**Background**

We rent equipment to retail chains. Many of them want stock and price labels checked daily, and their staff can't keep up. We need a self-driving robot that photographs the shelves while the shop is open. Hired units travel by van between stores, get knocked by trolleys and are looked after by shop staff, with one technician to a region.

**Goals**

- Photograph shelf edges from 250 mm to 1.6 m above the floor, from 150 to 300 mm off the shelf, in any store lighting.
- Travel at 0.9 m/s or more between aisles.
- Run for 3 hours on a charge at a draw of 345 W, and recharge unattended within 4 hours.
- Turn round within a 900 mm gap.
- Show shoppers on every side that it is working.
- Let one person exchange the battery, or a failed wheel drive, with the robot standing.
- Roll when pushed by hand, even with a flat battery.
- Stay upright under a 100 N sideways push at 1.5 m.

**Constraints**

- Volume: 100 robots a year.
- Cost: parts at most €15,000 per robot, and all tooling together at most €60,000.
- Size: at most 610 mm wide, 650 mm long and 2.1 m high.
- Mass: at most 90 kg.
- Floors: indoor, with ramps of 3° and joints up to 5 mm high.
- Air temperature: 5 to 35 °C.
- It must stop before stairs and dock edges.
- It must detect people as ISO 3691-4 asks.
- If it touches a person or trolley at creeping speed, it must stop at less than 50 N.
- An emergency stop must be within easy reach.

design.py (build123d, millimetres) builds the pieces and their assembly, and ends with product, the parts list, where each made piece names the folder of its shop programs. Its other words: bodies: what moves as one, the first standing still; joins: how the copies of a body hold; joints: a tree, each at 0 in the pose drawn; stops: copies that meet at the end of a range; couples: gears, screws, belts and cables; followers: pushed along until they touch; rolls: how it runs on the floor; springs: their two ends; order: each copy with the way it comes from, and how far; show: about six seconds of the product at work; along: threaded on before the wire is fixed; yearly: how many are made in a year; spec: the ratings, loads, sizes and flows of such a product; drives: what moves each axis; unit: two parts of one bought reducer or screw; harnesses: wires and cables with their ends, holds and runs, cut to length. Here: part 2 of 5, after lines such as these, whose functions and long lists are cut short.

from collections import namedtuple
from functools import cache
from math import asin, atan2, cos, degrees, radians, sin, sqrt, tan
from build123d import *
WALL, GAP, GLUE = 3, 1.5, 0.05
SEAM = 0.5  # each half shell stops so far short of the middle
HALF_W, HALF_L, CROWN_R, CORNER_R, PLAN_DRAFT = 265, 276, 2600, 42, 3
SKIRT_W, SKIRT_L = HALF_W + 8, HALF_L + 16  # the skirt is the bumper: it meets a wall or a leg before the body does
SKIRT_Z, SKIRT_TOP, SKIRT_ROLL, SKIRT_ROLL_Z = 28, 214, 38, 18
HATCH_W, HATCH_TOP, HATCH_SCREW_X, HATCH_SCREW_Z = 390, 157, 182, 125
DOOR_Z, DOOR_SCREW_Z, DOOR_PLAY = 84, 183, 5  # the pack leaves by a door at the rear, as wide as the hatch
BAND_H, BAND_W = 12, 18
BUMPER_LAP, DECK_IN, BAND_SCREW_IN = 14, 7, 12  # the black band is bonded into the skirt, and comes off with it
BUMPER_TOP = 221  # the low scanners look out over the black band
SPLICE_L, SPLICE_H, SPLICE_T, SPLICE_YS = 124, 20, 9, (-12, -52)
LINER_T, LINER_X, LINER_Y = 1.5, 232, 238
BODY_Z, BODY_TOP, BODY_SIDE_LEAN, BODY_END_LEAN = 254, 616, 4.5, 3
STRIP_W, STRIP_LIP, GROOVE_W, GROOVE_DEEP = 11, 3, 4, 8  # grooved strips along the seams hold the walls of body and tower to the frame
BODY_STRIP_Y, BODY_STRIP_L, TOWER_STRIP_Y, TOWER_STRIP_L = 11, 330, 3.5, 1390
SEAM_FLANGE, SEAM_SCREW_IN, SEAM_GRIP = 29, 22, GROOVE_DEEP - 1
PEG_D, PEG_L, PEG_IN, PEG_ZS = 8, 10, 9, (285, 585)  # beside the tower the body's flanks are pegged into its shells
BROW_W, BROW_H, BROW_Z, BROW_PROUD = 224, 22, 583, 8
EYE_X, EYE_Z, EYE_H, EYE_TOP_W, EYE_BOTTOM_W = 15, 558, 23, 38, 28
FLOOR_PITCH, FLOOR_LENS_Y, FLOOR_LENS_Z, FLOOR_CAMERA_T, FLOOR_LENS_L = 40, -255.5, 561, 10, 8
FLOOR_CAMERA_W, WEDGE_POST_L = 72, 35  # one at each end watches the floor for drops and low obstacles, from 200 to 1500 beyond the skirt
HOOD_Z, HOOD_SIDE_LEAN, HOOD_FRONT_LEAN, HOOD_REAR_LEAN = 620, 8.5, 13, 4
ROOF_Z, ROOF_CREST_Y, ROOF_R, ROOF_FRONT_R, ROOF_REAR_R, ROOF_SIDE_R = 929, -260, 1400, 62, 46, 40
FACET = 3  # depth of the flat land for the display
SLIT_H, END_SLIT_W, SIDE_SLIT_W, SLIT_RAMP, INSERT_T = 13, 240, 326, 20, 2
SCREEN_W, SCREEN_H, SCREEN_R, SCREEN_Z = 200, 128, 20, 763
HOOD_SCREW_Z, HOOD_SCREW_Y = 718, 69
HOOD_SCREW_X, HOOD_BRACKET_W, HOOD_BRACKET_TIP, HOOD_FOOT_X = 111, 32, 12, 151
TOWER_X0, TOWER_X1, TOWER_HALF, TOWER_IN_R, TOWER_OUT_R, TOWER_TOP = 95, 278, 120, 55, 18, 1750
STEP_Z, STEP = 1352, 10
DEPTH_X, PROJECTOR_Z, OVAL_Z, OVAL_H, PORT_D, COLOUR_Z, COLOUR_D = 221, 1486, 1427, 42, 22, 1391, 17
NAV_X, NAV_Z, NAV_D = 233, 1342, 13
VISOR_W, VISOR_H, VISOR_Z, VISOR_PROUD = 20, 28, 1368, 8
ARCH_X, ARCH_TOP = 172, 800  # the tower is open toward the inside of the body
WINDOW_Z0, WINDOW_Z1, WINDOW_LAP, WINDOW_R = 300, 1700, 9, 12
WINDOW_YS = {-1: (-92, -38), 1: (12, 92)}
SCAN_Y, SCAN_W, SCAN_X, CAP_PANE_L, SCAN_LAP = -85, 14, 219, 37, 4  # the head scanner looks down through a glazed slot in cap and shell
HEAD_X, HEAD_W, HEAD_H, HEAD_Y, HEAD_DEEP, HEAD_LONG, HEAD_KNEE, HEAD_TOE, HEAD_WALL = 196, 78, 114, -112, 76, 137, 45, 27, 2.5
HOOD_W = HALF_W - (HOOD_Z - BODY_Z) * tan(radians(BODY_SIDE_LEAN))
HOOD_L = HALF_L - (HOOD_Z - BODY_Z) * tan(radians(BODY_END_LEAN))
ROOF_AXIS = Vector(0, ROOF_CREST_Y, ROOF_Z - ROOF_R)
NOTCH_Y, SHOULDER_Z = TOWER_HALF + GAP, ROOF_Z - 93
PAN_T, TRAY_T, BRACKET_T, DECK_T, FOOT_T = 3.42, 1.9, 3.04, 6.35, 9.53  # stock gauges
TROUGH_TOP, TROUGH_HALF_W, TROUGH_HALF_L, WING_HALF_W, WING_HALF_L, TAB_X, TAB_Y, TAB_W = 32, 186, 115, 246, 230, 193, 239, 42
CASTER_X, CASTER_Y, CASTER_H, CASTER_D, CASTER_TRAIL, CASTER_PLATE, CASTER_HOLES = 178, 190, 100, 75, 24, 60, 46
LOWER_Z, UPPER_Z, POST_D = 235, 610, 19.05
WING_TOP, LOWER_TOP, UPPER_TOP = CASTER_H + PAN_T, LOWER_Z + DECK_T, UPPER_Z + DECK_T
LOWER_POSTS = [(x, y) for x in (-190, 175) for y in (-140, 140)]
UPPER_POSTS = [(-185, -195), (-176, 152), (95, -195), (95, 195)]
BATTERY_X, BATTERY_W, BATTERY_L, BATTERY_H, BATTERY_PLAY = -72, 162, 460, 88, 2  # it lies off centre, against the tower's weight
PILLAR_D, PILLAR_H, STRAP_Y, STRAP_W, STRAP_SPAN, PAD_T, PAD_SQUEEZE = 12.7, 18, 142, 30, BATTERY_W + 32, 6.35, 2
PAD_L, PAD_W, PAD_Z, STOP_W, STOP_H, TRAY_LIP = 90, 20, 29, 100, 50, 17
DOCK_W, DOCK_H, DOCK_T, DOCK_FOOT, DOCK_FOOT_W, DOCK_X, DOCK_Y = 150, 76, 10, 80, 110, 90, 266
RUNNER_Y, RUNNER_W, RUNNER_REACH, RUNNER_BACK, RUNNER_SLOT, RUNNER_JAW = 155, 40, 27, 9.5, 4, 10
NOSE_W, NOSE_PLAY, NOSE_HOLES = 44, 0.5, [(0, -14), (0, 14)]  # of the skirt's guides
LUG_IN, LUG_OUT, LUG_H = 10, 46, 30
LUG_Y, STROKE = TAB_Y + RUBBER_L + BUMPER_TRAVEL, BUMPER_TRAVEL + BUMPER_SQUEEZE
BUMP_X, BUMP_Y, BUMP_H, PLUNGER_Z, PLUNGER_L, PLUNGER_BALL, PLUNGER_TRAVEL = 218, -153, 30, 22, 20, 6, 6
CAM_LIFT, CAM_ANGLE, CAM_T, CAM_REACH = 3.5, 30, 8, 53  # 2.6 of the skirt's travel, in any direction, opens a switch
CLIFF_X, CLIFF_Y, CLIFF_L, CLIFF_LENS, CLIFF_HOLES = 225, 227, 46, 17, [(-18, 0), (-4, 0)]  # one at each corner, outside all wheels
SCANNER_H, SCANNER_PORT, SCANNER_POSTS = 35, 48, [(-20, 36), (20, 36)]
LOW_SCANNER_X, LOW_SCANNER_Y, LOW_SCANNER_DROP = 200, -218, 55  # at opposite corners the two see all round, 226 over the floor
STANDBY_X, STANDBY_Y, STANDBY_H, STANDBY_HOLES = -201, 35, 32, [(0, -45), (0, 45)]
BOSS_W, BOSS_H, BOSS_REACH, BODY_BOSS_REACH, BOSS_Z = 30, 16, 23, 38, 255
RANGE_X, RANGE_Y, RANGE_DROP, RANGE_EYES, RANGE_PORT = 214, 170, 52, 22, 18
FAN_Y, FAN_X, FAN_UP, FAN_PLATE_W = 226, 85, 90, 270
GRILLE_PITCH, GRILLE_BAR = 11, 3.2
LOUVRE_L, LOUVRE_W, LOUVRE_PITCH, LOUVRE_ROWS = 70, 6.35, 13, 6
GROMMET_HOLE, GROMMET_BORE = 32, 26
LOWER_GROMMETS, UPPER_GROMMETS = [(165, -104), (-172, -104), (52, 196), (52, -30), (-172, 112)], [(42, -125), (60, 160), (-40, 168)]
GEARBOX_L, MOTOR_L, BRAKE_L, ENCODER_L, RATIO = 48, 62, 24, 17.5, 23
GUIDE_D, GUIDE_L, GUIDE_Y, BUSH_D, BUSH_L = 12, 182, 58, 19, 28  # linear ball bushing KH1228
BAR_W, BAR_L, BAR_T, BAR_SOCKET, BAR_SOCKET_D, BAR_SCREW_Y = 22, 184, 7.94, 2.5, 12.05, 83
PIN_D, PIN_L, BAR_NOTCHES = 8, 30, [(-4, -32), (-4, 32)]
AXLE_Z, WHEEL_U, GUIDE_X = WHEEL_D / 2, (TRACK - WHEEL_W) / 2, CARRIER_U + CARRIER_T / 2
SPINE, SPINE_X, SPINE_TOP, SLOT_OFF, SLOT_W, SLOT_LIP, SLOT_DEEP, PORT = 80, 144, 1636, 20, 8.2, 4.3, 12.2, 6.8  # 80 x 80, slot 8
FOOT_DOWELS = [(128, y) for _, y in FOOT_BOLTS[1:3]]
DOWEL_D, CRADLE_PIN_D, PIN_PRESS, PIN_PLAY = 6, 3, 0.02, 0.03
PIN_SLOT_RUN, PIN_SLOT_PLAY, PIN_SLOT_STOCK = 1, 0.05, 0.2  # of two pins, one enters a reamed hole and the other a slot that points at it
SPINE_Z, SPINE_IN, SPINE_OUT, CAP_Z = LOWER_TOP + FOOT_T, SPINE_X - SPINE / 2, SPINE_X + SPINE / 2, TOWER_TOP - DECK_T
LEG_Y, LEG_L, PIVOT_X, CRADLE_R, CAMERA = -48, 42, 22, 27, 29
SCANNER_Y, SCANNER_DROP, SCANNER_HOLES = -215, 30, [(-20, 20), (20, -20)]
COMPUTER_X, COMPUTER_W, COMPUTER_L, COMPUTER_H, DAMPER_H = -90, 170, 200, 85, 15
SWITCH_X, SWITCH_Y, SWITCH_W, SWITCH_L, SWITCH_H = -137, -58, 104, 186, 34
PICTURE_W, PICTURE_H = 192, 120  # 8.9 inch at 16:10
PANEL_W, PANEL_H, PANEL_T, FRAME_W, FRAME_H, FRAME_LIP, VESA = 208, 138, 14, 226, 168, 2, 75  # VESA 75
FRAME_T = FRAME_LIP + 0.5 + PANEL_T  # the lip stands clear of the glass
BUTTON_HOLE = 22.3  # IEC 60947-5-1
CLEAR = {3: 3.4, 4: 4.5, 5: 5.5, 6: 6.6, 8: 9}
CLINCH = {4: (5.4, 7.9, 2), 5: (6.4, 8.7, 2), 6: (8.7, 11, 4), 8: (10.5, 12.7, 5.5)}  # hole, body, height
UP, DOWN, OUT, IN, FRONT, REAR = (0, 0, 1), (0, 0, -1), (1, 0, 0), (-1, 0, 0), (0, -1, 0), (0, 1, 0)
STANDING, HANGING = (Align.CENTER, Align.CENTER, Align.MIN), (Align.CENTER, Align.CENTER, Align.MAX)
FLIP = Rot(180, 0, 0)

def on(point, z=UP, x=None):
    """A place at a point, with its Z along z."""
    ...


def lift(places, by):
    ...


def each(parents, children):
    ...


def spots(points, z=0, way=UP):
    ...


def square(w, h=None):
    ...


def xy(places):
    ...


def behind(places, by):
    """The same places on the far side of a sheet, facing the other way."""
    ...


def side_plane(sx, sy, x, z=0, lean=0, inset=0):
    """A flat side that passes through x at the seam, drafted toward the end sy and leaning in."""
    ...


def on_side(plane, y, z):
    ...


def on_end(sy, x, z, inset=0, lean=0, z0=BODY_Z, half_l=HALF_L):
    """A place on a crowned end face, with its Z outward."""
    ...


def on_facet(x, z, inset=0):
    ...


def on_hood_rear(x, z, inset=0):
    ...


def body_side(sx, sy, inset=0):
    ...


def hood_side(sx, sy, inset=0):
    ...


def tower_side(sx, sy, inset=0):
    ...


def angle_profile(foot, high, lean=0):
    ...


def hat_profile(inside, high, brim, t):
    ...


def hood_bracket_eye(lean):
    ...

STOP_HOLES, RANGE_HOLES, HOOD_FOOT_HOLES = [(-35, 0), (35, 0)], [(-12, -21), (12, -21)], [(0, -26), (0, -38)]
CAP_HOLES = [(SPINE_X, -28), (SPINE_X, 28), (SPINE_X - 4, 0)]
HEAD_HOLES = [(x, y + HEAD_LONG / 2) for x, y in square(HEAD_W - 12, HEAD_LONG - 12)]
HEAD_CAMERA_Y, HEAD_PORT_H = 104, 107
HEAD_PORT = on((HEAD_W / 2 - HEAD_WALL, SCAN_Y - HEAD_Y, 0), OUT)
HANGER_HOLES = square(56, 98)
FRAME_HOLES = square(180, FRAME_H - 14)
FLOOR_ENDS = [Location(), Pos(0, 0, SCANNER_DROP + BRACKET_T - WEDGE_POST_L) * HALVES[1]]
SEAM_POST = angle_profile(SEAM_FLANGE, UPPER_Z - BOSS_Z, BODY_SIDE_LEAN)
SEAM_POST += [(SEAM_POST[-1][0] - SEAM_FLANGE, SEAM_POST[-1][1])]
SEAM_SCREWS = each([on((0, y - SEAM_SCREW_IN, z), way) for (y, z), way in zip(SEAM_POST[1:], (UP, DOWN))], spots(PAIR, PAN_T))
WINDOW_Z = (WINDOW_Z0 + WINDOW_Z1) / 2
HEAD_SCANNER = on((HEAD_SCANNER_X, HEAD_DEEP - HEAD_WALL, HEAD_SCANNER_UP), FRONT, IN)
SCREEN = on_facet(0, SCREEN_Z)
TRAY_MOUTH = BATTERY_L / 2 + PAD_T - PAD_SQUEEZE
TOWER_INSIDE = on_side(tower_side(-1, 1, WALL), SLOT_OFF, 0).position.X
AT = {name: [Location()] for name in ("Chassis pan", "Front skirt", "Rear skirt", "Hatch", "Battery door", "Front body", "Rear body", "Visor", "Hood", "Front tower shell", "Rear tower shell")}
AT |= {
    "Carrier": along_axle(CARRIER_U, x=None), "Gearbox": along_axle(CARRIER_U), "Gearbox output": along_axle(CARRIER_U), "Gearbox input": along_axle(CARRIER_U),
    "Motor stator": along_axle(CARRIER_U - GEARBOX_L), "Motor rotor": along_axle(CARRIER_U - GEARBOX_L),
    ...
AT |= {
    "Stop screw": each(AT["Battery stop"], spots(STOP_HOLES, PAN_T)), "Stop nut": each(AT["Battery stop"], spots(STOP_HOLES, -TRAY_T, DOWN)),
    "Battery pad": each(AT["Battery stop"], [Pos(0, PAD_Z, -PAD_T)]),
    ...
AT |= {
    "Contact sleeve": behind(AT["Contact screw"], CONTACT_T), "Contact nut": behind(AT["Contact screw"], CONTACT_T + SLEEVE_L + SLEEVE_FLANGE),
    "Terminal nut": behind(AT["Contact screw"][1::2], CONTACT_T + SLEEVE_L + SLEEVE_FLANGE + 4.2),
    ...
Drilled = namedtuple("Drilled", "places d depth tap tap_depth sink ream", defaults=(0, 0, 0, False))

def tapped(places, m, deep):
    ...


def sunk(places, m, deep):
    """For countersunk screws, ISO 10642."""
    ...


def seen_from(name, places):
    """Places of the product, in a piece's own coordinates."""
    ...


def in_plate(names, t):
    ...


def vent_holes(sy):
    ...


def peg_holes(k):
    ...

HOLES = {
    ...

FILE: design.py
    "Hood": [sunk(AT["Hood screw"], 4, WALL), Drilled(AT["Stop button"] + AT["Release switch"] + AT["Start button"], BUTTON_HOLE + 0.2, 2 * WALL)],  # stock drill
    "Front tower shell": [sunk(AT["Shell screw"][:4], 4, WALL), vent_holes(-1), peg_holes(0), Drilled([on((NAV_X, -TOWER_HALF, NAV_Z), FRONT)], NAV_D, 2 * WALL),
                          *[Drilled([on((DEPTH_X, -TOWER_HALF - STEP, z), FRONT)], d, 2 * WALL) for z, d in ((PROJECTOR_Z, PORT_D), (COLOUR_Z, COLOUR_D))]],
    "Rear tower shell": [sunk(AT["Shell screw"][4:], 4, WALL), vent_holes(1), peg_holes(1)],
}

# ================================================================ bent sheet
# The underside's line in Y and Z, with the metal on its left; thickness; inner bend radius; width along X.
Bent = namedtuple("Bent", "line t radius width")
TROUGH_Z, TAB_TOP = TROUGH_TOP - PAN_T, HATCH_SCREW_Z + 14
BENT = {
    "Chassis pan": Bent([(-TAB_Y, TAB_TOP), (-TAB_Y, CASTER_H), (-TROUGH_HALF_L, CASTER_H), (-TROUGH_HALF_L, TROUGH_Z), (TROUGH_HALF_L, TROUGH_Z),
                         (TROUGH_HALF_L, CASTER_H), (TAB_Y, CASTER_H), (TAB_Y, TAB_TOP)], PAN_T, 4, 2 * WING_HALF_W),
    "Battery tray": Bent([(TRAY_T - TRAY_MOUTH, -TRAY_LIP), (TRAY_T - TRAY_MOUTH, 0), (BATTERY_L / 2 + TRAY_T, 0), (BATTERY_L / 2 + TRAY_T, 22)], TRAY_T, 2, STRAP_SPAN + 18),
    "Battery strap": Bent(hat_profile(BATTERY_W + 2 * BATTERY_PLAY, BATTERY_H + BATTERY_PLAY, 21, TRAY_T), TRAY_T, 2, STRAP_W),
    "Range bracket": Bent(angle_profile(30, RANGE_DROP + 14), BRACKET_T, 4, 44),
    "Fan plate": Bent(angle_profile(27, FAN_UP + 46), BRACKET_T, 4, FAN_PLATE_W),
    "Side hood bracket": Bent(angle_profile(45, HOOD_SCREW_Z - UPPER_TOP + HOOD_BRACKET_TIP, HOOD_SIDE_LEAN), PAN_T, 4, HOOD_BRACKET_W),
    "Rear hood bracket": Bent(angle_profile(45, HOOD_SCREW_Z - UPPER_TOP + HOOD_BRACKET_TIP, HOOD_REAR_LEAN), PAN_T, 4, HOOD_BRACKET_W),
    "Scanner hanger": Bent(hat_profile(62, SCANNER_DROP, 24, BRACKET_T), BRACKET_T, 4, 76),
    "Spine tie": Bent(angle_profile(42, 46), BRACKET_T, 4, SPINE - 4),
    "Seam post": Bent(SEAM_POST, PAN_T, 4, 2 * (BODY_STRIP_Y + SEAM_GRIP)),
    "Head stand": Bent([(4 - SPINE, 0), (0, 0), (0, CAP_Z - SPINE_TOP), (4 - SPINE, CAP_Z - SPINE_TOP)], BRACKET_T, 4, SPINE),
}

# ================================================================ openings in the covers
# Corners as (across, up, radius).
OVERRUN = 4  # the cutter goes so far past the lowest corner


def opening(u0, u1, v0, v1, r):
    return [(u0, v0, r), (u1, v0, r), (u1, v1, r), (u0, v1, r)]


def slit(width):
    half, top = width / 2, HOOD_Z + SLIT_H
    return [(-half - SLIT_RAMP, HOOD_Z - SLIT_H, 4), (half + SLIT_RAMP, HOOD_Z - SLIT_H, 4), (half - SLIT_RAMP, top, 12), (SLIT_RAMP - half, top, 12)]


def in_end(sy, corners, lean=0, half_l=HALF_L):
    return Routed(corners, lambda x, z: on_end(sy, x, z, WALL / 2, lean, half_l=half_l), (0, sy, 0))


def in_side(side, sx, sy, corners):
    """The cover lies on its opposite side while this is cut."""
    return Routed(corners, lambda y, z: on_side(side(sx, 1 if y > 0 else -1, WALL / 2), y, z), -side(-sx, sy).z_dir)


def tower_section(inset=0, step=0):
    slope, across = tan(radians(PLAN_DRAFT)), inset / cos(radians(PLAN_DRAFT))
    x0, x1, front, rear = TOWER_X0 + across, TOWER_X1 - across, TOWER_HALF + step - inset, TOWER_HALF - inset
    big, small = TOWER_IN_R - inset, TOWER_OUT_R - inset
    return [(x0, 0, 0), (x0 + slope * front, -front, big), (x1 - slope * front, -front, small), (x1, 0, 0), (x1 - slope * rear, rear, small), (x0 + slope * rear, rear, big)]


NOTCH = tower_section(-GAP)
PACK_NOTCH = opening(-BATTERY_X - BATTERY_W / 2 - DOOR_PLAY, -BATTERY_X + BATTERY_W / 2 + DOOR_PLAY, -BUMPER_LAP, BUMPER_LAP - SEAM, 3)  # in the black band's lap
EYE = [(EYE_X + s * w / 2, EYE_Z + t * EYE_H / 2, 4) for s, w, t in ((-1, EYE_BOTTOM_W, -1), (1, EYE_BOTTOM_W, -1), (1, EYE_TOP_W, 1), (-1, EYE_TOP_W, 1))]
LOUVRES = [(x, LOWER_TOP + FAN_UP + (k - (LOUVRE_ROWS - 1) / 2) * LOUVRE_PITCH) for x in (-FAN_X, 0, FAN_X) for k in range(LOUVRE_ROWS)]
# place puts a corner on the middle of the wall; way is where the cutter comes from.
Routed = namedtuple("Routed", "corners place way")
ROUTED = {
    "hatch opening": Routed(opening(-HATCH_W / 2 - GAP, HATCH_W / 2 + GAP, SKIRT_Z - 6, HATCH_TOP + GAP, 3.5), lambda x, z: Pos(x, 23 - SKIRT_L, z), FRONT),
    "door opening": in_end(1, opening(-HATCH_W / 2 - GAP, HATCH_W / 2 + GAP, DOOR_Z - GAP, SKIRT_TOP + 6, 3.5), 0, SKIRT_L),
    "dock opening": in_end(1, opening(DOCK_X - DOCK_W / 2 - 2, DOCK_X + DOCK_W / 2 + 2, WING_TOP - 2, WING_TOP + DOCK_H + 2, 6), 0, SKIRT_L),
    "air slots": in_end(1, opening(-FAN_X - LOUVRE_L / 2, FAN_X + LOUVRE_L / 2, LOUVRES[0][1], LOUVRES[-1][1], 0), BODY_END_LEAN),  # their field
    "camera eye": in_end(-1, EYE, BODY_END_LEAN),
    "rear eye": in_end(1, [(-x, z + FLOOR_ENDS[1].position.Z, r) for x, z, r in EYE], BODY_END_LEAN),
    "front notch": in_side(body_side, 1, -1, opening(-NOTCH_Y, 6, BODY_Z - 16, BODY_TOP + 16, 10)),
    "rear notch": in_side(body_side, 1, 1, opening(-6, NOTCH_Y, BODY_Z - 16, BODY_TOP + 16, 10)),
    **{use: Routed(corners, lambda x, z: on_facet(x, z, WALL / 2), -Plane(on_hood_rear(0, HOOD_Z)).z_dir) for use, corners in (
        ("front slit", slit(END_SLIT_W)), ("display opening", opening(-SCREEN_W / 2, SCREEN_W / 2, SCREEN_Z - SCREEN_H / 2, SCREEN_Z + SCREEN_H / 2, SCREEN_R)))},
    "rear slit": Routed(slit(END_SLIT_W), lambda x, z: on_hood_rear(x, z, WALL / 2), -Plane(SCREEN).z_dir),
    "side slit": in_side(hood_side, -1, -1, slit(SIDE_SLIT_W)),
    "roof notch": Routed([(*NOTCH[0][:2], 10), NOTCH[1], (HOOD_W, -NOTCH_Y, 10), (HOOD_W, NOTCH_Y, 10), NOTCH[-1]], lambda x, y: Pos(x, y, SHOULDER_Z), UP),
    "side notch": in_side(hood_side, 1, -1, opening(-NOTCH_Y, NOTCH_Y, HOOD_Z - 14, SHOULDER_Z + 12, 10)),
    "camera window": in_side(tower_side, 1, -1, opening(*WINDOW_YS[-1], WINDOW_Z0, WINDOW_Z1, WINDOW_R)),
    "scan slot": in_side(tower_side, 1, -1, opening(SCAN_Y - SCAN_W / 2, SCAN_Y + SCAN_W / 2, WINDOW_Z1 - 2 * WINDOW_R, CAP_Z + 6, 4)),
    "lamp window": in_side(tower_side, 1, 1, opening(*WINDOW_YS[1], WINDOW_Z0, WINDOW_Z1, WINDOW_R)),
    "depth port": Routed(opening(DEPTH_X - PORT_D / 2, DEPTH_X + PORT_D / 2, OVAL_Z - OVAL_H / 2, OVAL_Z + OVAL_H / 2, PORT_D / 2 - 0.5),
                         lambda x, z: Pos(x, -TOWER_HALF - STEP, z), FRONT),
    **{use: Routed(opening(TOWER_X0 - 12, ARCH_X, BODY_Z - 16, ARCH_TOP, WINDOW_R), lambda x, z, sy=sy: Pos(x, sy * OVERRUN, z), (0, sy, 0))
       for use, sy in (("front arch", -1), ("rear arch", 1))},
}

# ================================================================ sockets and leads of the bought units
SOCKET_SIZES = {"RJ45": (14, 13.5, 13.2), "USB-A": (16.4, 8.4, 12.2), "USB-C": (12.4, 7, 6.7), "XT90": (21.4, 10.4, 10.2),
                "JST VH 2": (8.4, 9, 7.2), "JST XH 2": (7.8, 6.2, 5.2), "JST XH 3": (10.3, 6.2, 5.2), "JST XH 4": (12.8, 6.2, 5.2)}
PORTS = {
    "Motor stator": {"lead": ("lead", on((31, 0, -MOTOR_L + 14), OUT))},
    "Brake": {"lead": ("lead", on((28, 0, -BRAKE_L / 2), OUT))},
    "Encoder": {"lead": ("lead", on((24, 0, -ENCODER_L / 2), OUT))},
    "Battery": {"out": ("XT90", on((56, BATTERY_L / 2 + 14, BATTERY_H - 15), OUT))},
    "Standby battery": {"plug": ("JST XH 3", on((0, 20, STANDBY_H)))},
    "Bump switch": {"lead": ("lead", on((-12, 8, 20), REAR))},
    "Cliff sensor": {"lead": ("lead", on((-CLIFF_L / 2, 0, 12), IN))},
    "Low scanner": {"lead": ("lead", on((0, 25, 14), REAR))},
    "Release switch": {"plug": ("JST XH 2", on((0, 0, -42), DOWN))},
    "Main switch": {pole: ("lead", on((x, 0, 42), UP, REAR)) for pole, x in (("pack", 9.5), ("dock", -9.5))},
    "Stop button": {"plug": ("JST XH 4", on((0, 0, -42), DOWN))},
    "Start button": {"plug": ("JST XH 2", on((0, 0, -30), DOWN))},
    "Range unit": {"lead": ("lead", on((22, 0, 12), OUT))},
    "Base fan": {"lead": ("lead", on((0, 40, 14), REAR))},
    "Tower fan": {"lead": ("lead", on((0, 30, 17), REAR))},
    "Speaker": {"lead": ("lead", on((0, 33, 14), REAR))},
    "LED strip": {"lead": ("lead", on((BAND_W + 16 - HALF_W, -172, 6), OUT))},
    "Shelf camera": {"lan": ("RJ45", on((-21, 0, CAMERA / 2), IN))},
    "Depth camera": {"usb": ("USB-C", on((-15, 30, 11), IN))},
    "Navigation camera": {"usb": ("USB-C", on((-14, 0, 9), IN))},
    "Head cameras": {"usb": ("USB-C", on((-8, -20, 12), FRONT))},
    "Slit camera": {"usb": ("USB-C", on((-35, -4, 20), UP))},
    "Floor camera": {"usb": ("USB-C", on((FLOOR_CAMERA_W / 2, 0, FLOOR_CAMERA_T / 2), OUT)), "stop": ("lead", on((24, -9, FLOOR_CAMERA_T / 2), FRONT))},
    "Obstacle scanner": {"lan": ("lead", on((-10, 25, 14), REAR)), "stop": ("lead", on((10, 25, 14), REAR))},
    "Display": {"usb": ("USB-C", on((70, 0, PANEL_T), UP))},
    "Network switch": {"power": ("JST VH 2", on((20, SWITCH_L / 2, -20), REAR)),
                       **{f"lan{k + 1}": ("RJ45", on((SWITCH_W / 2, (k - 4.5) * 17, -20), OUT)) for k in range(10)}},
    "Computer": {
        **{name: (kind, on((COMPUTER_W / 2, y, z), OUT)) for name, kind, y, z in (
            ("lan", "RJ45", -85, 25), ("floor", "USB-A", -85, 55), ("head", "USB-A", -55, 50), ("depth", "USB-A", -32, 50),
            ("navigation", "USB-A", -9, 50), ("display", "USB-C", 35, 58))},
        **{name: (kind, on((x, COMPUTER_L / 2, 45), REAR)) for name, kind, x in (
            ("power", "JST VH 2", 60), ("can", "JST XH 3", 35), ("audio", "JST XH 2", 10), ("rear", "USB-A", -40))},
        "rear floor": ("USB-A", on((50, COMPUTER_L / 2, 20), REAR)), "side": ("USB-A", on((-55, -COMPUTER_L / 2, 50), FRONT))},
}
PORTS["Head scanner"] = PORTS["Obstacle scanner"]  # its field outputs stay unused

VOLTS, LAMP_NETS, CAN, BAND_NETS = 25.6, ["VLAMP", "GND", "DIM"], ["CANH", "CANL", "GND"], ["VAUX", "RED", "GREEN", "BLUE"]
CONTROL, TRACKS = ["VLOGIC", "GND", "RUN", "RELEASE", "CANH", "CANL"], ["ENC_A", "ENC_B", "HALL1", "HALL2"]
SOCKETS = {  # of the boards: use, place of pin 1, and nets
    "Power board": {
        "J1": ("battery", 64, 46, ["GND", "VBAT"]), "J2": ("dock", 38, 46, ["GND", "DOCK"]), "J3": ("drives", -15.2, -15, ["GND", "VDRIVE"]),
        "J4": ("computer", 12, -14, ["VPC", "GND"]), "J5": ("network", 32, -14, ["VNET", "GND"]),
        "J6": ("lamps 1", 74, -46, ["VLAMP1", "GND", "DIM1"]), "J7": ("lamps 2", 74, -30, ["VLAMP2", "GND", "DIM2"]),
        "J8": ("front band", -72, -46, BAND_NETS), "J9": ("rear band", 78, -8, BAND_NETS),
        "J10": ("right fan", -24, 48, ["VAUX", "GND"]), "J11": ("left fan", 10, 48, ["VAUX", "GND"]), "J12": ("tower fan", 50, -46, ["VAUX", "GND"]),
        "J13": ("range unit", 78, 9, ["VAUX", *CAN]), "J14": ("computer CAN", 20, -32, CAN), "J15": ("safety CAN", 20, -50, CAN)},
    "Safety board": {
        "J1": ("supply", -14, 46, ["GND", "VDRIVE"]), "J2": ("left drive", -9, -48, ["VLEFT", "VLEFT", "GND", "GND"]),
        "J3": ("right drive", -28, -48, ["VRIGHT", "VRIGHT", "GND", "GND"]),
        "J4": ("hood", 30, 49, ["LOOP", "STOP1", "STOP2", "RETURN", "LOOP", "START", "STANDBY", "RELEASE"]),
        **{f"J{n + 4}": (f"{use} scanner", x, y, ["LOOP", "GND", f"CLEAR{n}A", f"CLEAR{n}B", "FIELDA", "FIELDB"])
           for n, (use, x, y) in enumerate((("slit", 74, 10), ("front", 72, -40), ("rear", -78, 49)), 1)},
        "J8": ("front edge", 72, -12, ["ARMED", "PASSED", "LOOP", "TOUCH", "LOOP", "GND", "SEEN1"]),
        "J9": ("rear edge", -90, 12, ["PASSED", "RUN", "TOUCH", "FREE", "LOOP", "GND", "SEEN2"]),
        **{ref: (f"{side} control", x, -49, CONTROL + [f"{side.upper()}_{net}" for net in TRACKS]) for ref, side, x in (("J10", "left", 43), ("J11", "right", 12))},
        "J12": ("CAN", 10, 49, CAN), "J13": ("standby battery", -84, 30, ["LOOP", "GND", "STANDBY"]),
        "J14": ("front cliff", -84, -40, ["SEEN1", "GND", "FLOOR1"]), "J15": ("rear cliff", 80, 32, ["SEEN2", "GND", "FLOOR2"]),
        **{f"J{n + 15}": (f"{end} floor camera", x, 49, ["LOOP", "GND", f"LOW{n}A", f"LOW{n}B"]) for n, end, x in ((1, "front", 72), (2, "rear", 56))}},
    "Drive board": {
        "J1": ("supply", -9, 38, ["VMOTOR", "VMOTOR", "GND", "GND"]), "J2": ("motor and brake", -31, -36, ["U", "V", "W", "VBRAKE", "BRAKE"]),
        "J3": ("encoder", 10, -36, ["+5V", "GND", "HALL1", "HALL2", "HALL3", "ENC_A", "ENC_B", "GND"]), "J4": ("control", 20, 38, CONTROL + TRACKS)},
}


# ================================================================ features
def drill(holes):
    """Sinks a table of drilled holes into the part in hand."""
    for h in holes:
        r, mouth = h.d / 2, max(h.tap, h.sink, h.d) / 2
        wall = [(mouth, -h.tap_depth), (r, -h.tap_depth)] if h.tap else [(mouth, 0), (r, r - mouth)] if h.sink else []
        tool = turned([(0, 0.3), (mouth, 0.3), *wall, (r, -h.depth), (0, -h.depth - r / tan(radians(59)))])
        with Locations(*h.places):
            add(tool, mode=Mode.SUBTRACT)


def pierce(places, d, deep):
    """Plain holes, from the places inward."""
    with Locations(*places):
        Cylinder(d / 2, deep, align=HANGING, mode=Mode.SUBTRACT)


def pin_slots(hole, points, d):
    """Slots for the second of two pins. Each points at the first one's hole, so it sets the angle and leaves the distance free."""
    with BuildSketch() as sketch:
        with Locations(*[Location((x, y), degrees(atan2(y - hole[1], x - hole[0]))) for x, y in points]):
            SlotCenterToCenter(PIN_SLOT_RUN, d + PIN_SLOT_PLAY)
    return sketch.sketch


def stubs(places, d, high):
    with Locations(*places):
        Cylinder(d / 2, high, align=STANDING)


def grille(places, d, deep):
    """Round air openings, barred against fingers, from the places inward."""
    with BuildSketch(*[Plane(at) for at in places]) as sketch:
        Circle(d / 2)
        with GridLocations(0, GRILLE_PITCH, 1, round(d / GRILLE_PITCH) - 1):
            Rectangle(d, GRILLE_BAR, mode=Mode.SUBTRACT)
    extrude(sketch.sketch, -deep, mode=Mode.SUBTRACT)


def ports(name):
    """A bought unit's sockets, and the collars that its leads leave by."""
    for kind, at in PORTS[name].values():
        with Locations(at):
            if kind == "lead":
                Cylinder(4, 6, align=HANGING)
            else:
                w, h, deep = SOCKET_SIZES[kind]
                Box(w, h, deep, align=HANGING, mode=Mode.SUBTRACT)
                with Locations((0, 0, -1.5)):
                    Box(0.6 * w, 1.2, deep, align=HANGING)  # its contacts


def outline(corners):
    """A sketch through corners (u, v) or (u, v, radius)."""
    points = [c[:2] for c in corners]
    clockwise = sum(a[0] * b[1] - b[0] * a[1] for a, b in zip(points, points[1:] + points[:1])) < 0
    with BuildSketch() as sketch:
        Polygon(*(points[::-1] if clockwise else points), align=None)
        for u, v, r in (c for c in corners if len(c) > 2 and c[2]):
            fillet(sketch.vertices().sort_by_distance((u, v, 0))[0], r)
    return sketch.sketch


def turned(profile):
    """A body of revolution about Z, from its corners (radius, z)."""
    with BuildPart() as part:
        revolve(Plane.XZ * outline(profile), Axis.Z)
    return part.part


def ring(bore, d, length):
    with BuildPart() as part:
        Cylinder(d / 2, length, align=STANDING)
        Hole(bore / 2)
    return part.part


def folded(name):
    """A strip of sheet, bent along its line."""
    line, t, radius, width = BENT[name]
    points = [Vector(p) for p in line]
    ways = [(b - a).normalized() for a, b in zip(points, points[1:])]
    under, over = [], []
    for p, a, b in zip(points, ways[:1] + ways, ways + ways[-1:]):
        q, turn = p + Vector(UP).cross(a + b) * (t / (1 + a.dot(b))), a.cross(b).Z
        radii = (0, 0) if abs(turn) < 1e-6 else (radius + t, radius) if turn > 0 else (radius, radius + t)
        under.append((p.X, p.Y, radii[0]))
        over.append((q.X, q.Y, radii[1]))
    with BuildPart() as part:
        extrude(Plane.YZ * outline(under + over[::-1]), width / 2, both=True)
    return part.part


def round_tips(part, name, r=4):
    """Rounds the corners at both ends of a bent strip."""
    line, t = BENT[name][:2]
    tips = [e for e in part.edges() if abs(e.length - t) < 1e-3 and any((Vector(e.center().Y, e.center().Z) - Vector(p)).length < t for p in (line[0], line[-1]))]
    fillet(tips, r)


def projected(use, plane):
    """A routed opening as the cutter sees it, and the height of its floor."""
    corners, place, _ = ROUTED[use]
    points = [(plane.to_local_coords(place(u, v).position), r) for u, v, r in corners]
    return outline([(p.X, p.Y, r) for p, r in points]), round(min(p.Z for p, _ in points) - OVERRUN, 3)


def rout(*uses):
    for use in uses:
        plane = Plane((0, 0, 0), z_dir=ROUTED[use].way)
        sketch, floor = projected(use, plane)
        extrude(plane.offset(floor) * sketch, HALF_L, mode=Mode.SUBTRACT)


def keep_half(sy, z0, z1):
    with Locations((0, sy * (HALF_L + SEAM), z0)):
        Box(3 * HALF_W, 2 * HALF_L, z1 - z0, align=STANDING, mode=Mode.INTERSECT)


# ================================================================ the skin, as solids; inset gives the inside
def hull(z, half_w, half_l, side_lean, end_leans, z0, z1, inset):
    """Two crowned ends and four flat sides, with sharp corners."""
    with BuildPart() as part:
        with Locations((0, 0, z0)):
            Box(3 * HALF_W, 3 * HALF_L, z1 - z0, align=STANDING)
        for sy, lean in zip((-1, 1), end_leans):
            with Locations(Location((0, sy * half_l, z), (sy * lean, 0, 0)) * Pos(0, -sy * CROWN_R)):
                Cylinder(CROWN_R - inset, 1400, mode=Mode.INTERSECT)
            for sx in (-1, 1):
                split(bisect_by=side_plane(sx, sy, sx * half_w, z, side_lean, inset), keep=Keep.BOTTOM)
    return part.part


def corner_edges(part):
    return [e for e in part.edges() if abs(e.center().X) > 150 and abs(e.center().Y) > 150 and abs(e.tangent_at(0.5).Z) > 0.7]


@cache
def plan(inset, half_w=HALF_W, half_l=HALF_L):
    """The base's outline from above."""
    with BuildPart() as part:
        add(hull(0, half_w, half_l, 0, (0, 0), -10, 0, inset))
        fillet(corner_edges(part), CORNER_R - inset)
    return part.faces().sort_by(Axis.Z)[-1]


@cache
def skirt_skin(inset=0, top=SKIRT_TOP):
    with BuildPart() as part:
        extrude(Pos(0, 0, SKIRT_ROLL_Z + inset) * plan(inset, SKIRT_W, SKIRT_L), top - SKIRT_ROLL_Z - inset)
        fillet(part.edges().group_by(Axis.Z)[0], SKIRT_ROLL - inset)
    return part.part


@cache
def body_skin(inset=0, past=0):
    with BuildPart() as part:
        add(hull(BODY_Z, HALF_W, HALF_L, BODY_SIDE_LEAN, (BODY_END_LEAN, BODY_END_LEAN), BODY_Z - past, BODY_TOP + past, inset))
        fillet(corner_edges(part), CORNER_R - inset)
    return part.part


@cache
def hood_skin(inset=0, past=0):
    with BuildPart() as part:
        add(hull(HOOD_Z, HOOD_W, HOOD_L, HOOD_SIDE_LEAN, (HOOD_FRONT_LEAN, HOOD_REAR_LEAN), HOOD_Z - past, ROOF_Z + 10, inset))
        with Locations(Location(ROOF_AXIS, (0, 90, 0))):
            Cylinder(ROOF_R - inset, 3 * HALF_W, mode=Mode.INTERSECT)
        for sy, r in ((-1, ROOF_FRONT_R), (1, ROOF_REAR_R)):
            fillet([e for e in part.edges() if abs(e.center().X) < 1 and e.center().Z > SCREEN_Z and sy * e.center().Y > 100], r - inset)
        fillet([e for e in part.edges() if abs(e.center().X) > 100 and e.center().Z > HOOD_Z + 10 and abs(e.center().Y) > 1], ROOF_SIDE_R - inset)
        split(bisect_by=Plane(on_facet(0, SCREEN_Z, inset)), keep=Keep.BOTTOM)
    return part.part


@cache
def tower_skin(inset=0, past=0):
    ramp = STEP_Z + inset * tan(radians(22.5))
    plain, raised = Pos(0, 0, ramp) * outline(tower_section(inset)), Pos(0, 0, ramp + STEP) * outline(tower_section(inset, STEP))
    with BuildPart() as part:
        loft([plain, raised], ruled=True)
        extrude(plain, BODY_Z - past - ramp)
        extrude(raised, CAP_Z + past - ramp - STEP)
    return part.part


# ================================================================ covers
def skirt_half(sy):
    with BuildPart() as part:
        add(skirt_skin())
        add(skirt_skin(WALL), mode=Mode.SUBTRACT)
        keep_half(sy, SKIRT_Z, SKIRT_TOP)
    return part.part


def make_front_skirt():
    with BuildPart() as part:
        add(skirt_half(-1))
        rout("hatch opening")
    return part.part

def make_rear_skirt():
    with BuildPart() as part:
        add(skirt_half(1))
        rout("door opening")
        drill(HOLES["Rear skirt"])
    return part.part


def make_hatch():
    with BuildPart() as part:
        add(skirt_half(-1))
        extrude(Plane.XZ * outline(opening(-HATCH_W / 2, HATCH_W / 2, 0, HATCH_TOP, 0)), 2 * HALF_L, mode=Mode.INTERSECT)
        drill(HOLES["Hatch"])
    return part.part


def make_battery_door():
    with BuildPart() as part:
        add(skirt_half(1))
        extrude(Plane.XZ * outline(opening(-HATCH_W / 2, HATCH_W / 2, DOOR_Z, SKIRT_TOP, 0)), -2 * HALF_L, mode=Mode.INTERSECT)
        rout("dock opening")
        drill(HOLES["Battery door"])
    return part.part


def body_half(sy):
    with BuildPart() as part:
        add(body_skin())
        add(body_skin(WALL), mode=Mode.SUBTRACT)
        keep_half(sy, BODY_Z, BODY_TOP)
    return part.part


def make_front_body():
    with BuildPart() as part:
        add(body_half(-1))
        rout("front notch", "camera eye")
    return part.part


def make_rear_body():
    with BuildPart() as part:
        add(body_half(1))
        rout("rear notch", "rear eye")
        with BuildSketch(Plane.XZ):
            with Locations(*LOUVRES):
                SlotOverall(LOUVRE_L, LOUVRE_W)
        extrude(amount=-2 * HALF_L, mode=Mode.SUBTRACT)
    return part.part


def make_brow():
    """Shades a floor camera from the store's lights."""
    with BuildPart() as part:
        with BuildSketch(Plane(on_end(-1, 0, BROW_Z, 0, BODY_END_LEAN))):
            RectangleRounded(BROW_W, BROW_H, 3)
        extrude(amount=BROW_PROUD, both=True)
        fillet(part.faces().sort_by(Axis.Y)[0].edges(), 2)
        add(body_skin(), mode=Mode.SUBTRACT)
    return part.part


def make_visor():
    """Sits on the tower's step, and shades the navigation camera."""
    with BuildPart() as part:
        with BuildSketch(Plane(on((NAV_X, -TOWER_HALF, VISOR_Z), FRONT))):
            RectangleRounded(VISOR_W, VISOR_H, 5)
        extrude(amount=STEP + VISOR_PROUD)
        fillet(part.faces().sort_by(Axis.Y)[0].edges(), 3)
        add(Pos(0, -GLUE, -SEAM) * tower_skin(), mode=Mode.SUBTRACT)
    return part.part


def make_slit_insert():
    """A dark floor and back wall round the obstacle scanner's head. The wall's wings end square."""
    half, back, thick = END_SLIT_W / 2 + 14, SCANNER_Y + 30, 1.5 * INSERT_T
    line = mirrored([(half, SCANNER_Y - 8), (half - 30, back)])
    wing = (Vector(line[1]) - Vector(line[0])).normalized()
    tip = Vector(line[0]) - Vector(0, thick) + wing * thick * wing.Y
    with BuildPart() as part:
        extrude(outline([(half, -HALF_L), *line, (-half, -HALF_L)]), INSERT_T)
        extrude(outline(line + mirrored([(tip.X, tip.Y), (line[1][0], back - thick)])[::-1]), 2 * SLIT_H)
        extrude(plan(FACET, HOOD_W, HOOD_L), 2 * SLIT_H, mode=Mode.INTERSECT)
        for points, d in (([(0, SCANNER_Y)], SCANNER_PORT), (xy(AT["Body top screw"][:2] + AT["Upper deck screw"][2:3]), 11.5), (xy(AT["Slit insert screw"]), CLEAR[4])):
            with Locations(*points):
                Hole(d / 2)
    return part.part


def make_hood():
    with BuildPart() as part:
        add(hood_skin())
        add(hood_skin(WALL), mode=Mode.SUBTRACT)
        rout("roof notch", "side notch", "display opening", "front slit", "rear slit", "side slit")
        drill(HOLES["Hood"])
    return part.part


def tower_half(sy):
    with BuildPart() as part:
        add(tower_skin())
        add(tower_skin(WALL), mode=Mode.SUBTRACT)
        keep_half(sy, BOSS_Z + SEAM, CAP_Z - SEAM)
    return part.part


def make_front_tower_shell():
    with BuildPart() as part:
        add(tower_half(-1))
        rout("front arch", "camera window", "scan slot", "depth port")
        drill(HOLES["Front tower shell"])
    return part.part


def make_rear_tower_shell():
    with BuildPart() as part:
        add(tower_half(1))
        rout("rear arch", "lamp window")
        drill(HOLES["Rear tower shell"])
    return part.part


def make_tower_cap():
    with BuildPart() as part:
        with BuildSketch():
            add(outline(tower_section(0, STEP)))
            with Locations((HEAD_X - 7, HEAD_Y + 40)):
                RectangleRounded(46, 50, 12, mode=Mode.SUBTRACT)  # cable way
            add(outline(opening(SCAN_X, TOWER_X1 + SCAN_W, SCAN_Y - SCAN_W / 2, SCAN_Y + SCAN_W / 2, 3)), mode=Mode.SUBTRACT)
        extrude(amount=DECK_T)
        drill(HOLES["Tower cap"])
    return part.part


def head_profile(inset):
    return [(inset, -inset), (HEAD_LONG - inset, -inset), (HEAD_LONG - inset, HEAD_TOE - inset), (HEAD_DEEP - inset, HEAD_KNEE - inset),
            (HEAD_DEEP - inset, HEAD_H - inset), (inset, HEAD_H - inset)]


def make_head_housing():
    with BuildPart() as part:
        extrude(Plane.YZ * outline(head_profile(0)), HEAD_W / 2, both=True)
        fillet([e for e in part.edges() if e.center().Z > 1 and abs(e.center().Z - HEAD_KNEE) > 0.1], 2)
        extrude(Plane.YZ * outline(head_profile(HEAD_WALL)), HEAD_W / 2 - HEAD_WALL, both=True, mode=Mode.SUBTRACT)
        with Locations(*HEAD_HOLES):
            Box(9, 9, 9, align=STANDING)
        pierce(spots(HEAD_HOLES, 0, DOWN), 4, 8)
        pierce(each([HEAD_SCANNER], spots(SCANNER_HOLES)), CLEAR[3], HEAD_WALL)
        with BuildSketch(Plane(HEAD_PORT)):
            RectangleRounded(SCAN_W, 2 * HEAD_PORT_H, 4)
        extrude(amount=HEAD_WALL, mode=Mode.SUBTRACT)
        pierce([on((HEAD_W / 2, HEAD_CAMERA_Y, 11), OUT), on((8, HEAD_LONG, 11), REAR)], 13, HEAD_WALL)
        pierce([on((8, HEAD_CAMERA_Y, HEAD_KNEE))], 16, 20)
    return part.part


def band(outer, inner, high, *size):
    """The front half of a ring that follows the base's outline."""
    with BuildPart() as part:
        extrude(plan(outer, *size), high)
        extrude(plan(inner, *size), high, mode=Mode.SUBTRACT)
        keep_half(-1, 0, high)
    return part.part


def make_bumper_band():
    with BuildPart() as part:
        add(band(WALL + GLUE, 2 * WALL + GLUE, BUMPER_TOP - SKIRT_TOP + BUMPER_LAP, SKIRT_W, SKIRT_L))
        extrude(Plane.XZ * outline(PACK_NOTCH), SKIRT_L, mode=Mode.SUBTRACT)
        drill(HOLES["Bumper band"])
    return part.part


def make_slot_liner():
    """The dark floor of the low scanners' slot, bonded on the black band; it also stiffens the skirt."""
    bay_x, bay_y = LOW_SCANNER_X - SCANNER_PORT / 2, LOW_SCANNER_Y - SCANNER_PORT / 2 - STROKE
    with BuildPart() as part:
        extrude(plan(WALL + GLUE, SKIRT_W, SKIRT_L), LINER_T)
        extrude(outline([(-LINER_X, 0), (-LINER_X, -LINER_Y, 20), (bay_x - 10, -LINER_Y, 10), (bay_x + 5, bay_y, 10), (LINER_X, bay_y, 20), (LINER_X, 0)]), LINER_T, mode=Mode.SUBTRACT)
        keep_half(-1, 0, LINER_T)
    return part.part


def make_skirt_splice():
    """Bonded into one half's black band and screwed to the other's, so that the skirt floats as one."""
    half = SPLICE_L / 2
    draft = half * tan(radians(PLAN_DRAFT))
    with BuildPart() as part:
        extrude(outline([(0, 0), (-draft, half, 2), (-SPLICE_T, half, 2), (-SPLICE_T, -half, 2), (-draft, -half, 2)]), SPLICE_H)
        pierce(seen_from("Skirt splice", AT["Splice screw"][:2]), 4, 2 * SPLICE_T)
    return part.part


def make_light_band():
    with BuildPart() as part:
        add(band(0, BAND_W, BAND_H))
        drill(HOLES["Light band"])
    return part.part


def pane(w, h, r):
    with BuildPart() as part:
        with BuildSketch():
            RectangleRounded(w, h, r)
        extrude(amount=WALL)
    return part.part


def tower_pane(sy):
    y0, y1 = WINDOW_YS[sy]
    return pane(y1 - y0 + 2 * WINDOW_LAP, WINDOW_Z1 - WINDOW_Z0 + 2 * WINDOW_LAP, WINDOW_R)


def make_camera_window():
    """Its tongue closes the scan slot, and ties the shell together across it."""
    slot, half = SCAN_Y - sum(WINDOW_YS[-1]) / 2, SCAN_W / 2 + WINDOW_LAP
    with BuildPart() as part:
        add(tower_pane(-1))
        extrude(outline(opening(slot - half, slot + half, 0, CAP_Z - SEAM - WINDOW_Z, 2)), WALL)
        fillet(part.edges().filter_by(Axis.Z).sort_by_distance((slot + half, WINDOW_Z1 + WINDOW_LAP - WINDOW_Z, 0))[0], WINDOW_R)
    return part.part


def make_lamp_window():
    return tower_pane(1)


def make_head_window():
    half = SCAN_W / 2 + SCAN_LAP
    with BuildPart() as part:
        extrude(outline(opening(-half, half, SEAM / 2, HEAD_PORT_H + SCAN_LAP, 2)), WALL)
    return part.part


def make_cap_window():
    """Bonded over the cap's slot; its tongue reaches into the head's port."""
    tongue, half = SCAN_W / 2 - SEAM, SCAN_W / 2 + SCAN_LAP
    with BuildPart() as part:
        extrude(outline(mirrored([(tongue, -HEAD_WALL), (tongue, 0), (half, 0), (half, CAP_PANE_L, 2)])), WALL)
    return part.part


def make_display_window():
    return pane(SCREEN_W - 1, SCREEN_H / cos(radians(HOOD_FRONT_LEAN)) - 2.5, SCREEN_R)


def make_display_frame():
    with BuildPart() as part:
        with BuildSketch():
            RectangleRounded(FRAME_W, FRAME_H, 8)
            RectangleRounded(PICTURE_W, PICTURE_H, 12, mode=Mode.SUBTRACT)
        extrude(amount=FRAME_T)
        with Locations((0, 0, FRAME_LIP)):
            Box(PANEL_W + 1, PANEL_H + 1, FRAME_T, align=STANDING, mode=Mode.SUBTRACT)
        pierce(spots(FRAME_HOLES, FRAME_T), 5, 10)
    return part.part


def make_display_plate():
    with BuildPart() as part:
        with BuildSketch():
            RectangleRounded(SCREEN_W, FRAME_H, 8)
            with GridLocations(140, 0, 2, 1):
                RectangleRounded(36, 120, 8, mode=Mode.SUBTRACT)
        extrude(amount=TRAY_T)
        with Locations(*FRAME_HOLES, *square(VESA)):
            Hole(CLEAR[4] / 2)
    return part.part


def lean_face(lean):
    """Slants the face at Y = 0 of the part in hand to the cover that it is bonded to."""
    split(bisect_by=Plane(on((0, -GLUE, 0), (0, 1, tan(radians(lean))))), keep=Keep.BOTTOM)


def boss(reach, lean):
    """Bonded to a cover by its face at Y = 0. The hole takes an M4 insert, or passes the screw."""
    with BuildPart() as part:
        extrude(outline([(BOSS_W / 2, 0), (-BOSS_W / 2, 0), (-BOSS_W / 2, -6), (-8, -reach - 8, 6), (8, -reach - 8, 6), (BOSS_W / 2, -6)]), BOSS_H)
        if lean:
            lean_face(lean)
        with Locations((0, -reach)):
            Hole(2.5)
    return part.part


def make_tower_boss():
    return boss(BOSS_REACH, 0)


def make_body_boss():
    return boss(BODY_BOSS_REACH, BODY_END_LEAN)


def make_body_clip():
    """Its two jaws snap round a pin of the lower deck as the body half slides home, with about 45 N."""
    half, mouth, slit, neck, jaw = BOSS_W / 2, PIN_D / 2 - 0.32, 0.75, 7, 9
    root, eye, tip = -12, -BODY_BOSS_REACH, -BODY_BOSS_REACH - 7
    with BuildPart() as part:
        with BuildSketch():
            add(outline(mirrored([(half, 0), (half, -5), (neck, root, 4), (neck, eye + 10), (jaw, eye + 5), (jaw, tip, 1), (mouth + 2, tip), (mouth, eye - 2.5), (mouth, eye),
                                  (slit, eye), (slit, root, 0.6)])))
            with Locations((0, eye)):
                Circle(PIN_D / 2 + 0.1, mode=Mode.SUBTRACT)
        extrude(amount=BOSS_H)
        lean_face(BODY_END_LEAN)
    return part.part


def make_hood_seat():
    """Bonded into the hood; its notch drops over a bracket's tip, which brings the screw hole to its nut."""
    half = HOOD_BRACKET_W / 2 + 0.25
    with BuildPart() as part:
        extrude(outline(mirrored([(half, 0), (half, -6), (half + 3, -11), (half + 6, -11), (half + 6, 10, 3)])), 7)
    return part.part


def make_hood_foot():
    """Bonded into the hood's front; it stands on the upper deck."""
    with BuildPart() as part:
        Box(BOSS_W - 4, BOSS_H, BOSS_H + 6, align=(Align.CENTER, Align.MAX, Align.MIN))
        lean_face(HOOD_FRONT_LEAN)
    return part.part


def make_tower_pad():
    """Fills the room between the drafted shell and the spine."""
    high = SPINE_IN - TOWER_INSIDE
    with BuildPart() as part:
        Cylinder(9, high + 2, align=STANDING)
        split(bisect_by=Plane(Location((0, 0, high - GLUE), (0, PLAN_DRAFT, 0))), keep=Keep.BOTTOM)
        Hole(2.5)
    return part.part


def make_skirt_lug():
    """Bonded into the skirt's corner; the hatch or the door is screwed to it. The four low ones bear on the spring plungers, and stop on the buffers."""
    with BuildPart() as part:
        extrude(outline(opening(-LUG_IN, LUG_OUT, -LUG_H / 2, LUG_H / 2, 4)), SKIRT_L - LUG_Y)
        add(AT["Skirt lug"][0].inverse() * skirt_skin(WALL + GLUE), mode=Mode.INTERSECT)
        Hole(2.5)
    return part.part


def make_skirt_runner():
    """Bonded into the skirt's side; its slot slides over the pan's edge, and the slot's back ends the skirt's turn."""
    half, flare = RUNNER_W / 2, 2
    with BuildPart() as part:
        extrude(outline(opening(-half, half, -RUNNER_JAW, RUNNER_SLOT + RUNNER_JAW, 3)), RUNNER_REACH)
        slot = outline(mirrored([(half - 3 * flare, 0), (half, -flare), (half, RUNNER_SLOT + flare), (half - 3 * flare, RUNNER_SLOT)]))
        extrude(Pos(0, 0, RUNNER_BACK) * slot, RUNNER_REACH, mode=Mode.SUBTRACT)
    return part.part


def make_cam_runner():
    """A runner with a roof over a bump switch. The plunger rests in a cone and rides out onto the flat round it, so that no blow reaches the switch."""
    tip, = seen_from("Cam runner", lift(AT["Bump plunger"][:1], PLUNGER_L))
    land, half, slope = tip.position.Y + CAM_LIFT, STROKE + 2, tan(radians(CAM_ANGLE))
    apex, ramp = PLUNGER_BALL / 2 * (1 / cos(radians(CAM_ANGLE)) - 1), CAM_LIFT + 2
    with BuildPart() as part:
        add(make_skirt_runner())
        extrude(outline(opening(-half, half, land, -RUNNER_JAW, 0)), CAM_T)
        extrude(outline(mirrored([(half, land), (half + ramp / slope, land - ramp), (half + ramp / slope, land - CAM_T)])), CAM_REACH)
        with Locations(tip):
            add(turned([(0, apex), ((apex + ramp) / slope, -ramp), (0, -ramp)]), mode=Mode.SUBTRACT)
    return part.part


def make_skirt_guide():
    """Screwed under a drive's yoke. Its nose bears on the splice, so that the skirt slides and turns about the robot's middle."""
    nose = AT["Skirt splice"][0].position.X - SPLICE_T - NOSE_PLAY - GUIDE_X
    with BuildPart() as part:
        extrude(outline([(-BAR_W / 2, -NOSE_W / 2, 3), (nose, -NOSE_W / 2, NOSE_W / 2 - 1), (nose, NOSE_W / 2, NOSE_W / 2 - 1), (-BAR_W / 2, NOSE_W / 2, 3)]), DECK_T)
        with Locations(*NOSE_HOLES):
            Hole(CLEAR[5] / 2)
    return part.part


def make_flank_peg():
    """Bonded into the body's flank by its face at X = 0."""
    r, long = PEG_D / 2, 24
    with BuildPart() as part:
        extrude(Plane.XZ * outline([(0, 0), (2 * PEG_IN, 0), (2 * PEG_IN, -long), (long * tan(radians(PLAN_DRAFT)), -long)]), PEG_IN, both=True)
        with Locations((PEG_IN, 0)):
            add(turned([(0, 0), (r, 0), (r, PEG_L - r), (r / 2, PEG_L), (0, PEG_L)]))
    return part.part


def strip_section():
    """Bonded to a drafted wall by its face at X = 0. The groove opens toward the seam, and takes its tongue as the cover slides home."""
    near, far = STRIP_LIP, STRIP_LIP + GROOVE_W
    return outline([(0, 0), (near - 1, 0), (near, 2), (near, GROOVE_DEEP, 0.5), (far, GROOVE_DEEP, 0.5), (far, 2), (far + 1, 0), (far + STRIP_LIP, 0, 0.5),
                    (far + STRIP_LIP, STRIP_W, 2), (STRIP_W * tan(radians(PLAN_DRAFT)), STRIP_W)])


def seam_strip(length):
    with BuildPart() as part:
        extrude(strip_section(), length / 2, both=True)
    return part.part


def make_body_seam_strip():
    return seam_strip(BODY_STRIP_L)


def make_tower_seam_strip():
    return seam_strip(TOWER_STRIP_L)


# ================================================================ chassis
def make_chassis_pan():
    with BuildPart() as part:
        add(folded("Chassis pan"))
        with BuildSketch():
            RectangleRounded(2 * WING_HALF_W, 2 * WING_HALF_L, 16)
            with Locations(*square(2 * TAB_X, 2 * WING_HALF_L)):
                Rectangle(TAB_W, TAB_W)
            with GridLocations(2 * (TROUGH_HALF_W + 50), 0, 2, 1):
                RectangleRounded(100, 2 * (TROUGH_HALF_L + 13), 4, mode=Mode.SUBTRACT)
        extrude(amount=LOWER_Z, mode=Mode.INTERSECT)
        pierce(spots(LOWER_POSTS, WING_TOP), CLEAR[6], PAN_T)
        pierce(in_plate(["Dock screw"], WING_TOP), CLEAR[4], PAN_T)
        pierce(in_plate(["Pan sensor screw"], WING_TOP), CLEAR[3] + 0.2, PAN_T)
        drill(HOLES["Chassis pan"])
    return part.part


def make_battery_tray():
    with BuildPart() as part:
        add(folded("Battery tray"))
        with BuildSketch():
            with GridLocations(BATTERY_W + 60, 2 * STRAP_Y, 2, 3):
                RectangleRounded(60, 2 * STRAP_Y - STRAP_W, 6)
            with GridLocations(0, 130, 1, 2):
                RectangleRounded(70, 90, 15)
        extrude(amount=2 * TRAY_LIP, both=True, mode=Mode.SUBTRACT)
        round_tips(part, "Battery tray")
        pierce(spots(square(STRAP_SPAN, 2 * STRAP_Y), TRAY_T), CLEAR[5], TRAY_T)
        drill(HOLES["Battery tray"])
    return part.part


def bracket(name, *holes):
    """A bent strip with rounded tips, and laser-cut holes given as (places, diameter)."""
    with BuildPart() as part:
        add(folded(name))
        round_tips(part, name)
        for places, d in holes:
            pierce(places, d, BENT[name].t)
    return part.part


def make_battery_strap():
    """A hoop that the pack slides through with play."""
    return bracket("Battery strap", (spots([(0, -STRAP_SPAN / 2), (0, STRAP_SPAN / 2)], TRAY_T), CLEAR[5] + 1))


def make_battery_pad():
    with BuildPart() as part:
        Box(PAD_L, PAD_W, PAD_T, align=STANDING)
    return part.part


def make_battery_stop():
    """Screwed to the tray's lip, it clamps the pack through its pad against the tray's front flange."""
    with BuildPart() as part:
        extrude(outline(opening(-STOP_W / 2, STOP_W / 2, -8, STOP_H - 8, 4)), PAN_T)
        with Locations(*STOP_HOLES):
            Hole(CLEAR[4] / 2)
    return part.part


def make_scanner_plate():
    with BuildPart() as part:
        extrude(outline([(-27, -26, 6), (27, -26, 6), (27, 42, 10), (-27, 42, 10)]), BRACKET_T)
        pierce(spots(SCANNER_HOLES, BRACKET_T), CLEAR[3], BRACKET_T)
        pierce(spots(SCANNER_POSTS, BRACKET_T), CLEAR[4], BRACKET_T)
    return part.part


def make_camera_wedge():
    """Pitches the floor camera down."""
    with BuildPart() as part:
        extrude(outline([(-16, 8, 4), (-16, -8), (EYE_X - 18, -50), (EYE_X - 18, -69), (EYE_X + 18, -69), (EYE_X + 18, -50), (16, -8), (16, 8, 4)]), -12)
        split(bisect_by=Plane(*seen_from("Camera wedge", AT["Floor camera"])), keep=Keep.BOTTOM)
        pierce(seen_from("Camera wedge", AT["Wedge insert"][:4]), 4, 7.5)
        pierce(seen_from("Camera wedge", behind(AT["Scanner screw"][1:], 0)), 7, 2.2)
    return part.part


def make_range_bracket():
    return bracket("Range bracket", (spots(RANGE_HOLES, BRACKET_T), CLEAR[4]), (seen_from("Range bracket", AT["Range screw"]), CLEAR[3]))


def make_fan_plate():
    with BuildPart() as part:
        add(bracket("Fan plate", (seen_from("Fan plate", AT["Fan plate screw"] + AT["Fan screw"]), CLEAR[4])))
        grille(seen_from("Fan plate", AT["Base fan"]), 76, BRACKET_T)
    return part.part


def make_side_hood_bracket():
    return bracket("Side hood bracket", (spots(HOOD_FOOT_HOLES, PAN_T), CLEAR[4]), ([hood_bracket_eye(HOOD_SIDE_LEAN)], CLINCH[4][0]))


def make_rear_hood_bracket():
    return bracket("Rear hood bracket", (spots(HOOD_FOOT_HOLES, PAN_T), CLEAR[4]), ([hood_bracket_eye(HOOD_REAR_LEAN)], CLINCH[4][0]))


def make_scanner_hanger():
    return bracket("Scanner hanger", (spots(HANGER_HOLES, BRACKET_T), CLEAR[4] + 0.5),
                   (seen_from("Scanner hanger", AT["Scanner screw"] + AT["Wedge screw"]), CLEAR[3]))


def make_spine_tie():
    return bracket("Spine tie", (seen_from("Spine tie", AT["Tie screw"]), CLEAR[6]))


def make_seam_post():
    """Stands between the decks behind the body's seam; its edges are the tongues for both halves."""
    return bracket("Seam post", (SEAM_SCREWS, CLEAR[4] + 0.5))


def make_head_stand():
    holes = [(AT["Stand screw"], CLEAR[8]), (spots(xy(AT["Stand screw"]), CAP_Z), 12),  # the driver passes through the upper four
             (spots(CAP_HOLES, CAP_Z), CLINCH[5][0]), (AT["Tower fan screw"], CLEAR[4])]
    with BuildPart() as part:
        add(bracket("Head stand", *[(seen_from("Head stand", places), d) for places, d in holes]))
        grille(seen_from("Head stand", AT["Tower fan"]), 56, BRACKET_T)
    return part.part


def rod(d, length, threads):
    """A bar with a tapped hole in each end."""
    with BuildPart() as part:
        Cylinder(d / 2, length, align=STANDING)
        chamfer(part.edges().filter_by(GeomType.CIRCLE), 0.5)
        drill([tapped([at], m, 2.5 * m) for at, m in zip((FLIP, Pos(0, 0, length)), threads)])
    return part.part


RODS = {"Lower post": (POST_D, LOWER_Z - WING_TOP, (6, 6)), "Upper post": (POST_D, UPPER_Z - LOWER_TOP, (6, 6)),
        "Guide shaft": (GUIDE_D - 0.005, GUIDE_L, (6, 6))}  # ground to h6


def make_lower_post():
    return rod(*RODS["Lower post"])


def make_upper_post():
    return rod(*RODS["Upper post"])


def make_guide_shaft():
    return rod(*RODS["Guide shaft"])


def make_tray_pillar():
    return ring(CLEAR[5], PILLAR_D, PILLAR_H)


def make_lower_deck():
    with BuildPart() as part:
        extrude(plan(DECK_IN), DECK_T)
        for points, d in ((LOWER_POSTS + UPPER_POSTS, CLEAR[6]), (xy(AT["Low scanner"]), SCANNER_PORT), (LOWER_GROMMETS, GROMMET_HOLE)):
            with Locations(*points):
                Hole(d / 2)
        drill(HOLES["Lower deck"])
        extrude(pin_slots(FOOT_DOWELS[0], FOOT_DOWELS[1:], DOWEL_D), DECK_T, mode=Mode.SUBTRACT)
    return part.part


def make_upper_deck():
    edge, reach, way = ARCH_X - 4, TOWER_HALF - 8, 66
    with BuildPart() as part:
        extrude(plan(8, HOOD_W, HOOD_L), DECK_T)
        extrude(outline([(edge, -HALF_L), (HALF_W, -HALF_L), (HALF_W, HALF_L), (edge, HALF_L), (edge, reach, 8), (SPINE_IN - 2, reach, 8),
                         (SPINE_IN - 2, -SPINE / 2, 4), (way, -SPINE / 2, 8), (way, -reach, 8), (edge, -reach, 8)]), DECK_T, mode=Mode.SUBTRACT)
        with BuildSketch():  # air passes up round the computer
            with Locations((-40, 0)):
                RectangleRounded(70, 170, 15)
            with Locations((-110, 160)):
                RectangleRounded(90, 70, 15)
            with Locations((0, SCANNER_Y)):
                RectangleRounded(56, 90, 6)
        extrude(amount=DECK_T, mode=Mode.SUBTRACT)
        for points, d in ((UPPER_POSTS, CLEAR[6]), (UPPER_GROMMETS, GROMMET_HOLE)):
            with Locations(*points):
                Hole(d / 2)
        drill(HOLES["Upper deck"])
    return part.part
